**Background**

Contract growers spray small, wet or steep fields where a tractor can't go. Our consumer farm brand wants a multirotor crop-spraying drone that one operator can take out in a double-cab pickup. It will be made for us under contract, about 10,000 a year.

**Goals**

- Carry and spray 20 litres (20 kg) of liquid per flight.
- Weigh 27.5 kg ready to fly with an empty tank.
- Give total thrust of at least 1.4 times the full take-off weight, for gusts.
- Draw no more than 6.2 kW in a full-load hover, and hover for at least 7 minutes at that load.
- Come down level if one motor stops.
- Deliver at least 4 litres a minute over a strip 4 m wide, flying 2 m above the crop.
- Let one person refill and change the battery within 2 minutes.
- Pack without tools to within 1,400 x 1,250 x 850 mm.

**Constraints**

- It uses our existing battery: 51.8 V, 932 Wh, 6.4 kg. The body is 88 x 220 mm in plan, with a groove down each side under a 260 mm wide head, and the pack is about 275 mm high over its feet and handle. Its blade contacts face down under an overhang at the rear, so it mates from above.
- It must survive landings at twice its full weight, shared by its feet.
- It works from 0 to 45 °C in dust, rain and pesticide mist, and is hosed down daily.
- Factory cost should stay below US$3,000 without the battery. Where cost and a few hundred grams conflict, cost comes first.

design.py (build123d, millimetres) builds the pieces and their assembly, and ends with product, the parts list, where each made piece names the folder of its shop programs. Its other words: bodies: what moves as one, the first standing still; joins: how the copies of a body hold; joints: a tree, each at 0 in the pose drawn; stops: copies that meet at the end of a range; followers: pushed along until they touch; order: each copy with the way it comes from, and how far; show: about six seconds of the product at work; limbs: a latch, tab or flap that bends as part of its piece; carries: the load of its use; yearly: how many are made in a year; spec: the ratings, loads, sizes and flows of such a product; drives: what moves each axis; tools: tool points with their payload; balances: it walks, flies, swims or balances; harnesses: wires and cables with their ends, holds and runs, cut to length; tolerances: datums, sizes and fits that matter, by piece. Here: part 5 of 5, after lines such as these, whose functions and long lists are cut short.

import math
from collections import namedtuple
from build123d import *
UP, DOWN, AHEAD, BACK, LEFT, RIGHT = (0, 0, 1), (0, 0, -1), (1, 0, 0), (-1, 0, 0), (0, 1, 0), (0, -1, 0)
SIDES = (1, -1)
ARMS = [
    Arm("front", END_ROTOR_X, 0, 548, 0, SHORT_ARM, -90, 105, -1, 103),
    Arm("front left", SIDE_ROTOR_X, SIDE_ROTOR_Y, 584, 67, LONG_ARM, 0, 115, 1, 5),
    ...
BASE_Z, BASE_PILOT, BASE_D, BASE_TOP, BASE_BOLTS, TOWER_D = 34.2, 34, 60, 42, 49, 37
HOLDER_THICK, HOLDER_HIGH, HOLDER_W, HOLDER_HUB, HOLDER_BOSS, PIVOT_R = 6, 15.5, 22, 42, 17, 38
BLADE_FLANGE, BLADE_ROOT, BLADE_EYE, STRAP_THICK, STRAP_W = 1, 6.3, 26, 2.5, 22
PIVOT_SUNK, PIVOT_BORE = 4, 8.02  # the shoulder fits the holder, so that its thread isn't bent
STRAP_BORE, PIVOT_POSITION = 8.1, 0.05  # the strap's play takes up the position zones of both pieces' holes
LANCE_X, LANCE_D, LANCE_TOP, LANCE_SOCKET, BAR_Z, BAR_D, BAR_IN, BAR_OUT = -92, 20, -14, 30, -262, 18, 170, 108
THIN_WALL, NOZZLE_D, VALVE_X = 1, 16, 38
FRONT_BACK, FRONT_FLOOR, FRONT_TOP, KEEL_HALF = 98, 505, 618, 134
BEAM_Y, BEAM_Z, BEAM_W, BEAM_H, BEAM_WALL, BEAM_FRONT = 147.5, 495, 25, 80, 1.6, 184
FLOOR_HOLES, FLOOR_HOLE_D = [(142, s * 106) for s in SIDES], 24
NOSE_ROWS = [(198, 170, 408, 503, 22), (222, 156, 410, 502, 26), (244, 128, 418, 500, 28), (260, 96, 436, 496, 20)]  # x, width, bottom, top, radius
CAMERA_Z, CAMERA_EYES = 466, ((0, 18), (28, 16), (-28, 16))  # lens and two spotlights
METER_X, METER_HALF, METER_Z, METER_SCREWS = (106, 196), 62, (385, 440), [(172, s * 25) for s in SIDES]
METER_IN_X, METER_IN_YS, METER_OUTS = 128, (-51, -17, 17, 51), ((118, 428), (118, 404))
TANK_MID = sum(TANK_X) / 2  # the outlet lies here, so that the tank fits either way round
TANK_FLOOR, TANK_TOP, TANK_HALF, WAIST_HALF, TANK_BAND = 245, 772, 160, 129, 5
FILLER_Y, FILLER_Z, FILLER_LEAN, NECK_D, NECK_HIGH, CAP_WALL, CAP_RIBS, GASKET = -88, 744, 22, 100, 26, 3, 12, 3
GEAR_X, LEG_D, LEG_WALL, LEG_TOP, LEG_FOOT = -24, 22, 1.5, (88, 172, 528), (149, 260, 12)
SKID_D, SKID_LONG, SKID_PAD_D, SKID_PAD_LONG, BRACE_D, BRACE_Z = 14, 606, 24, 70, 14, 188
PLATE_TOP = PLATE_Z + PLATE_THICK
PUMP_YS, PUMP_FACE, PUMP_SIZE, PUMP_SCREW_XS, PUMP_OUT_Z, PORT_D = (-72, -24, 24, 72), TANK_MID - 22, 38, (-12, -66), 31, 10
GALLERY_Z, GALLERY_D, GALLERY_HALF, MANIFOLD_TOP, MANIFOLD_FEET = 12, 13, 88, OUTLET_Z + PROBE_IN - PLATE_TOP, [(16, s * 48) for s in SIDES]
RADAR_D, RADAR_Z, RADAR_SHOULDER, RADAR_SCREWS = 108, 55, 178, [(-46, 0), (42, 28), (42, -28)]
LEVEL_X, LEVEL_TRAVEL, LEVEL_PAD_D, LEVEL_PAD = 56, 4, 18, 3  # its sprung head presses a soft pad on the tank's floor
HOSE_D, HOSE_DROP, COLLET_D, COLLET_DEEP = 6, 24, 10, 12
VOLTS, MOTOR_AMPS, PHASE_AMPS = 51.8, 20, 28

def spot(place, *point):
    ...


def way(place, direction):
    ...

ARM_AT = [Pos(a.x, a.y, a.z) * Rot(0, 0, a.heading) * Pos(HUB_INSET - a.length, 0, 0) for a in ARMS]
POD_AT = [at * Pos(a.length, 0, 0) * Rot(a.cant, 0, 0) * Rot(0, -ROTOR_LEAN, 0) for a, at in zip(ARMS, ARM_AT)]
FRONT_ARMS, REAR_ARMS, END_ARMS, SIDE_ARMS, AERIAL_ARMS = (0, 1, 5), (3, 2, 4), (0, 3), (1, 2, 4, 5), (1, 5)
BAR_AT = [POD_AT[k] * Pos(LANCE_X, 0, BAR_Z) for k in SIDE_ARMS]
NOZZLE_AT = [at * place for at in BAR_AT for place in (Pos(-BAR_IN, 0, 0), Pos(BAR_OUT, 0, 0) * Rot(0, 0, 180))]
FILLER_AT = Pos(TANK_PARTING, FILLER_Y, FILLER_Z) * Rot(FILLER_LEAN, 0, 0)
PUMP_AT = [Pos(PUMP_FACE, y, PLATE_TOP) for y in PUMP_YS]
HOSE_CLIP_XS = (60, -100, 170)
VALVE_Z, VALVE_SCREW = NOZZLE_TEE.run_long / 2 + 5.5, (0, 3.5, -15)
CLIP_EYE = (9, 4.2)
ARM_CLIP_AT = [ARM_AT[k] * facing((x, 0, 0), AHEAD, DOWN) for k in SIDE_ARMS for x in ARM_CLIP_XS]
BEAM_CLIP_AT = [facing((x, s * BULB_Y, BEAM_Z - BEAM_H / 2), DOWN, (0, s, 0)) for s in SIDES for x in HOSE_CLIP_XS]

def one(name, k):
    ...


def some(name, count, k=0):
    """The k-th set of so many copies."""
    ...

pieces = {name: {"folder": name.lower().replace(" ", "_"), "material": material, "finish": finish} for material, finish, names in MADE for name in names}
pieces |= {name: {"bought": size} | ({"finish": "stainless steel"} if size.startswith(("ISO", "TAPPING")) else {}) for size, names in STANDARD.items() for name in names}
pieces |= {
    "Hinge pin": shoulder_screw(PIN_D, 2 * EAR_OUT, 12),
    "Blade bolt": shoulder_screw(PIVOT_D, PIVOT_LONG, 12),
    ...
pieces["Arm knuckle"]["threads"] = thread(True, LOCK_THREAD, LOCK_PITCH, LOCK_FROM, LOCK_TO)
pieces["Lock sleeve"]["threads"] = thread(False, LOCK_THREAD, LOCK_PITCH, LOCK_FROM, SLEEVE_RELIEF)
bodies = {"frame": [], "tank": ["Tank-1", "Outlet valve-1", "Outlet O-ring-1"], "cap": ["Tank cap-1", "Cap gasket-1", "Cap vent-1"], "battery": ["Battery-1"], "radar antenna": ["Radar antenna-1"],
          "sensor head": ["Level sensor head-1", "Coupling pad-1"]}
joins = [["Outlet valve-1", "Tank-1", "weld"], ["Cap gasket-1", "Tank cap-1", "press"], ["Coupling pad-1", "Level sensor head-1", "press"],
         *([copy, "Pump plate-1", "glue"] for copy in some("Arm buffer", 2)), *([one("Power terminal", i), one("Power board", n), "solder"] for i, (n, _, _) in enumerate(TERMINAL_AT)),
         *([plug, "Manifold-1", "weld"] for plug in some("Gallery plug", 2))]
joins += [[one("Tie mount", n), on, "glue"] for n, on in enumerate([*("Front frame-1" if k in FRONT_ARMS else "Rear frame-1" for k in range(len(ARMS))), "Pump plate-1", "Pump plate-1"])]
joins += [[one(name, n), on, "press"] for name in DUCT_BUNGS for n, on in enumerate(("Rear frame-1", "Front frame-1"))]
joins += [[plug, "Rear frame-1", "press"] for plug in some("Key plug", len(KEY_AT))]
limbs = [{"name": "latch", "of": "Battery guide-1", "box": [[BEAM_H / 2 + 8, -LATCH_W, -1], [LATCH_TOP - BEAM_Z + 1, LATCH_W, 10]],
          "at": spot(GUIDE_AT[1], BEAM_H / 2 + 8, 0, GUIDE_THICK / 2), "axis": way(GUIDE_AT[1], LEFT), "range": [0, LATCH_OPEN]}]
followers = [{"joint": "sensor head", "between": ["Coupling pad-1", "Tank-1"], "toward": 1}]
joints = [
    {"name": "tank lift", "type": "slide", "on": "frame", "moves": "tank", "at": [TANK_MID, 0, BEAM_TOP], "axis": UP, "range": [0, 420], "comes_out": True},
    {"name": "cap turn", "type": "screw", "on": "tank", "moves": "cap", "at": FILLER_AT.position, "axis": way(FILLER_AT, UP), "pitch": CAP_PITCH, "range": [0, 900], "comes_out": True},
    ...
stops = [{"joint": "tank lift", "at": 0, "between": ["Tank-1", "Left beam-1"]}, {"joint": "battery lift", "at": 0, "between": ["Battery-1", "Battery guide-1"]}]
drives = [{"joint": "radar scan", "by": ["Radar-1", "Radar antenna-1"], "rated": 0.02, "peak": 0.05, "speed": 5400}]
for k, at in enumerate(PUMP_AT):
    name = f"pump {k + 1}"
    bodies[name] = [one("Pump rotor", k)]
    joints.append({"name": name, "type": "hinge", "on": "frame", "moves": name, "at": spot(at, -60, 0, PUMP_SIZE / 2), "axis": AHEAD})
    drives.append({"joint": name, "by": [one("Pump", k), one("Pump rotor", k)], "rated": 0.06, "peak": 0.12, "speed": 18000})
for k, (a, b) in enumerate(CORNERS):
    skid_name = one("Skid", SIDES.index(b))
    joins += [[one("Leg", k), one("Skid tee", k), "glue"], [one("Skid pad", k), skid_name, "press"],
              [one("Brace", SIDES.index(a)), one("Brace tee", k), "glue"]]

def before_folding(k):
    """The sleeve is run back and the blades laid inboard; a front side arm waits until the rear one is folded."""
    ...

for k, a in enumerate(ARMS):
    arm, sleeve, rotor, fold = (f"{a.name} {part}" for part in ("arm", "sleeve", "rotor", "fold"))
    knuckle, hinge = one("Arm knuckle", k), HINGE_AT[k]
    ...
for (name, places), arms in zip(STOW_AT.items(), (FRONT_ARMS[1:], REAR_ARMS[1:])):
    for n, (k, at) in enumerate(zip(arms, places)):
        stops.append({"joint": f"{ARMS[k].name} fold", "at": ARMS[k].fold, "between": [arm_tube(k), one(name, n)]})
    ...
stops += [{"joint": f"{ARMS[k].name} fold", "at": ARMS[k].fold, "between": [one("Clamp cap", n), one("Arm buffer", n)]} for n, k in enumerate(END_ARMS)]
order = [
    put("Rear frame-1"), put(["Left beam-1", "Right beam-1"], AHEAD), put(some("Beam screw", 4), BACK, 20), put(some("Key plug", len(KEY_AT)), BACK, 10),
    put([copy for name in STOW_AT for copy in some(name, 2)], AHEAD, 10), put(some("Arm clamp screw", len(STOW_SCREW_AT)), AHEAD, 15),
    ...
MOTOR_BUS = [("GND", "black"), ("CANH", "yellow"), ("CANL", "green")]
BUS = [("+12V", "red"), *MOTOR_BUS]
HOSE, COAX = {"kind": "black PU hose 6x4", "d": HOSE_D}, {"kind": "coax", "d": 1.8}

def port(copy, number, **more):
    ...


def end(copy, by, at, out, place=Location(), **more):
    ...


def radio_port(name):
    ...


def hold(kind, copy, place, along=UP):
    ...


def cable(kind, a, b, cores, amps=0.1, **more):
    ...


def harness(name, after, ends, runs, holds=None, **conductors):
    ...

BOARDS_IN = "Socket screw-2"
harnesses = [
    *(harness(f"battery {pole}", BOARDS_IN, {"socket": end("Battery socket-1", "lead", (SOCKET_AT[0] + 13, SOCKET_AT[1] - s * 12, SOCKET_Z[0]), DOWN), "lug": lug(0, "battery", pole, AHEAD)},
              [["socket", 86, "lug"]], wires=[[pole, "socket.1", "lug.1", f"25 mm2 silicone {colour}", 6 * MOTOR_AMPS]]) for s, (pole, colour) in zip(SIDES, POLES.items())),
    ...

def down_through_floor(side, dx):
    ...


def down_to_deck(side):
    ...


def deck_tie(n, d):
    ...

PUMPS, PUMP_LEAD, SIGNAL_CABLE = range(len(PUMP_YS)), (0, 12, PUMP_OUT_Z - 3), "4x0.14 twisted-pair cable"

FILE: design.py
harnesses += [
    harness("pumps", BOARDS_IN,
            {f"plug {k + 1}": port("Spray board-1", 5 + k) for k in PUMPS} | {f"pump {k + 1}": end(one("Pump", k), "lead", PUMP_LEAD, AHEAD, PUMP_AT[k]) for k in PUMPS}
            | {"level plug": port("Spray board-1", 4), "level": end("Level sensor-1", "lead", (LEVEL_X, -10, PLATE_TOP + 10), RIGHT)},
            [["level plug", 105, "fork"], *([f"plug {k + 1}", long, "fork"] for k, long in enumerate((50, 55, 70, 80))),
             {"via": ["fork", 395, *down_through_floor(-1, -4)[1:], *down_to_deck(-1), "deck"], "cover": "braid"}, ["level", 49, "deck"],
             *([f"pump {k + 1}", long, (TANK_MID + 14, y + 8, PLATE_TOP + 25), *([(TANK_MID + 27, -10, PLATE_TOP + 12)] if y > 0 else []), "deck"]
               for k, (y, long) in enumerate(zip(PUMP_YS, (130, 125, 160, 210))))],
            {"fork": {"at": (FLOOR_HOLES[0][0] + 14, 6 - FLOOR_HOLES[0][1], FRONT_FLOOR + 48), "along": (-0.8, -0.5, -0.3)}, "deck": deck_tie(1, 9)},
            cables=[*(cable("3x0.14 cable", f"plug {n}", f"pump {n}", [(f"PUMP{n}", "red"), ("GND", "black"), (f"PWM{n}", "grey")], 0.5) for n in (1, 2, 3, 4)),
                    cable("3x0.08 cable", "level plug", "level", [("VLEVEL", "red"), ("GND", "black"), ("LEVEL", "grey")])]),
    harness("radar", BOARDS_IN, {"board": port("Flight board-1", 3), "radar": end("Radar-1", "lead", (GEAR_X + RADAR_D / 2 + 8, 0, RADAR_SHOULDER - 6), AHEAD)},
            [["board", 445, *down_through_floor(1, -4), *down_to_deck(1), "deck"],
             ["deck", 210, (62, 56, PLATE_TOP + 8), (60, 92, BRACE_Z), (62, 56, RADAR_SHOULDER - 8), (64, 20, RADAR_SHOULDER - 6), "radar"]],
            {"deck": deck_tie(0, 4)}, cables=[cable(SIGNAL_CABLE, "board", "radar", [("VRADAR", "red"), *MOTOR_BUS], 1)]),
    harness("camera", BOARDS_IN, {"radio": radio_port("camera"), "camera": end("Camera-1", "JST GH 4", (NOSE_ROWS[0][0], 0, CAMERA_Z - 12), BACK, row=LEFT)},
            [["radio", 235, *down_through_floor(1, 6)[1:], (146, 50, CAMERA_Z + 6), (156, 4, CAMERA_Z - 8), "camera"]],
            cables=[cable(SIGNAL_CABLE, "radio", "camera", [*BUS[:2], ("VIDEO+", "white"), ("VIDEO-", "blue")], 0.7)]),
    harness("flow meter", BOARDS_IN, {"board": port("Spray board-1", 3), "meter": end("Flow meter-1", "lead", (152, -METER_HALF, METER_Z[1] - 10), RIGHT)},
            [["board", 240, *down_through_floor(-1, 6), "meter"]], cables=[cable(SIGNAL_CABLE, "board", "meter", [("VMETER", "red"), *MOTOR_BUS], 0.35)]),
]


def hose(name, after, source, sink, runs, holds=None):
    return harness(name, after, {"inlet": source, "outlet": sink}, runs, holds, cables=[HOSE | {"from": "inlet", "to": "outlet"}])


def lance_hoses(n):
    k, bar, valve = SIDE_ARMS[n], BAR_AT[n], one("Anti-drip valve", n)
    a, root, side, clips = ARMS[k], ARM_AT[k], 1 if ARMS[k].y > 0 else -1, some("Arm clip", 2, n)
    (x, z), first = METER_OUTS[k in REAR_ARMS], len(HOSE_CLIP_XS) * SIDES.index(side)
    holds = {one("Beam clip", i): hold("by", one("Beam clip", i), BEAM_CLIP_AT[i] * Pos(CLIP_EYE[0], 0, CLIP_EYE[1]), LEFT) for i in ((first, first + 1) if k in REAR_ARMS else (first + 2,))}
    eyes = list(holds)
    if k in REAR_ARMS:
        runs = [["inlet", 145, (x, side * 125, z), eyes[0]], [eyes[0], 161, eyes[1]], [eyes[1], 340, spot(root, 40, 0, -62), spot(root, 150, 0, -45), clips[0]]]
    else:
        runs = [["inlet", 125, (x, side * 125, z), eyes[0]], [eyes[0], 375, (212, side * 170, BEAM_Z), spot(root, 70, -10, -46), clips[0]]]
    holds |= {clip: hold("by", clip, at * Pos(HOSE_DROP, 0, 0)) for clip, at in zip(clips, ARM_CLIP_AT[2 * n:])}
    holds["lance"] = hold("tie", one("Lance", n), bar * Pos(0, (LANCE_D + HOSE_D) / 2, 175))
    runs += [[clips[0], 247, clips[1]], [clips[1], 198, spot(bar, -36, 10, 228), "lance"], ["lance", 154, "outlet"]]
    at, (inner, outer) = bar * Pos(VALVE_X, 0, 0), (end(one("Nozzle body", i), "fitting", (18, 0, VALVE_Z), AHEAD, NOZZLE_AT[i]) for i in (2 * n, 2 * n + 1))
    tie = bar * Rot(-60, 0, 0) * Pos(-70, 0, (BAR_D + HOSE_D) / 2)
    return [
        hose(f"{a.name} hose", clips[1], end("Flow meter-1", "fitting", (x, side * (METER_HALF + 10), z), (0, side, 0)), end(valve, "fitting", (0, 0, 36), UP, at), runs, holds),
        hose(f"{a.name} inner nozzle hose", clips[1], end(valve, "fitting", (-14, 19, VALVE_Z), BACK, at), inner,
             [["inlet", 97, spot(bar, -10, 19, VALVE_Z - 3), "tie"], ["tie", 86, "outlet"]], {"tie": hold("tie", one("Crossbar", n), tie, AHEAD)}),
        hose(f"{a.name} outer nozzle hose", clips[1], end(valve, "fitting", (17, 0, VALVE_Z), AHEAD, at), outer, [["inlet", 35, "outlet"]]),
    ]


harnesses += [hose(f"pump {k + 1} hose", BOARDS_IN, end(one("Pump", k), "fitting", (10, 0, PUMP_OUT_Z), AHEAD, at), end("Flow meter-1", "fitting", (METER_IN_X, y, METER_Z[0] - 12), DOWN),
                   [["inlet", 262, spot(at, 97, 0, PUMP_OUT_Z), (METER_IN_X - 3, y, TANK_FLOOR + 40), "outlet"]]) for k, (at, y) in enumerate(zip(PUMP_AT, METER_IN_YS))]
harnesses += [h for n in range(len(SIDE_ARMS)) for h in lance_hoses(n)]

THRUST = 132  # N, each rotor's greatest
TANK_HEAD_BAR = 0.05  # the tank is vented, so it bears only the height of its liquid
SPRAYING = {f"{a.name} rotor": a.sense * 2160 for a in ARMS} | {f"pump {k + 1}": 2160 for k in range(len(PUMP_YS))} | {"radar scan": 1440}
UNLOCKED = {joint: value for k in range(len(ARMS)) for joint, value in before_folding(k).items() if not joint.endswith("fold")}
FOLDING = [UNLOCKED, *({f"{ARMS[k].name} fold": ARMS[k].fold - 5 for k in arms} for arms in (REAR_ARMS, FRONT_ARMS))]
show = [*({"move": moves, "seconds": 0.5} for moves in FOLDING), *({"move": dict.fromkeys(moves, 0), "seconds": 0.5} for moves in reversed(FOLDING)),
        {"light": True, "seconds": 0.2}, {"move": SPRAYING, "seconds": 4, "steady": True}]

tolerances = {
    "Blade holder": {"datums": [(HOLDER_HUB / 2, 0, 0), (0, 0, HOLDER_THICK / 2)],
                     "features": [{"at": (s * PIVOT_R, PIVOT_BORE / 2, HOLDER_HIGH - PIVOT_SUNK / 2), "size": "H7", "position": PIVOT_POSITION} for s in SIDES]},
    "Blade strap": {"datums": [(0, 0, 0)], "features": [{"at": (s * PIVOT_R, 0, STRAP_THICK / 2), "size": "H11", "position": PIVOT_POSITION} for s in SIDES]},
}

product = {
    "name": "Six-rotor folding crop sprayer, 20 litres",
    "yearly": 10000,
    "pieces": pieces,
    "bodies": bodies,
    "joins": joins,
    "joints": joints,
    "limbs": limbs,
    "followers": followers,
    "stops": stops,
    "drives": drives,
    "tools": [{"on": "Tank-1", "at": [0, 0, BEAM_Z], "payload_kg": 20}],
    "balances": True,
    "harnesses": harnesses,
    "tolerances": tolerances,
    "order": order,
    "show": show,
    "carries": [{"on": ["Tank-1"], "newtons": 196}],
    "spec": {"grams": 27500, "volts": VOLTS, "watts": 6200,
             "loads": [{"in": copy, "bar": TANK_HEAD_BAR} for copy in ("Tank-1", "Tank cap-1", "Manifold-1")]
             + [{"on": one("Motor base", k), "newtons": THRUST, "way": way(POD_AT[k], UP), "at": spot(POD_AT[k], 0, 0, BASE_TOP)} for k in (1, 3)],
             "flows": [{"of": "water", "bar": TANK_HEAD_BAR, "in": spot(FILLER_AT, 0, 0, NECK_HIGH - 6), "out": spot(PUMP_AT[0], 4, 0, GALLERY_Z), "bore": 4}]},
}
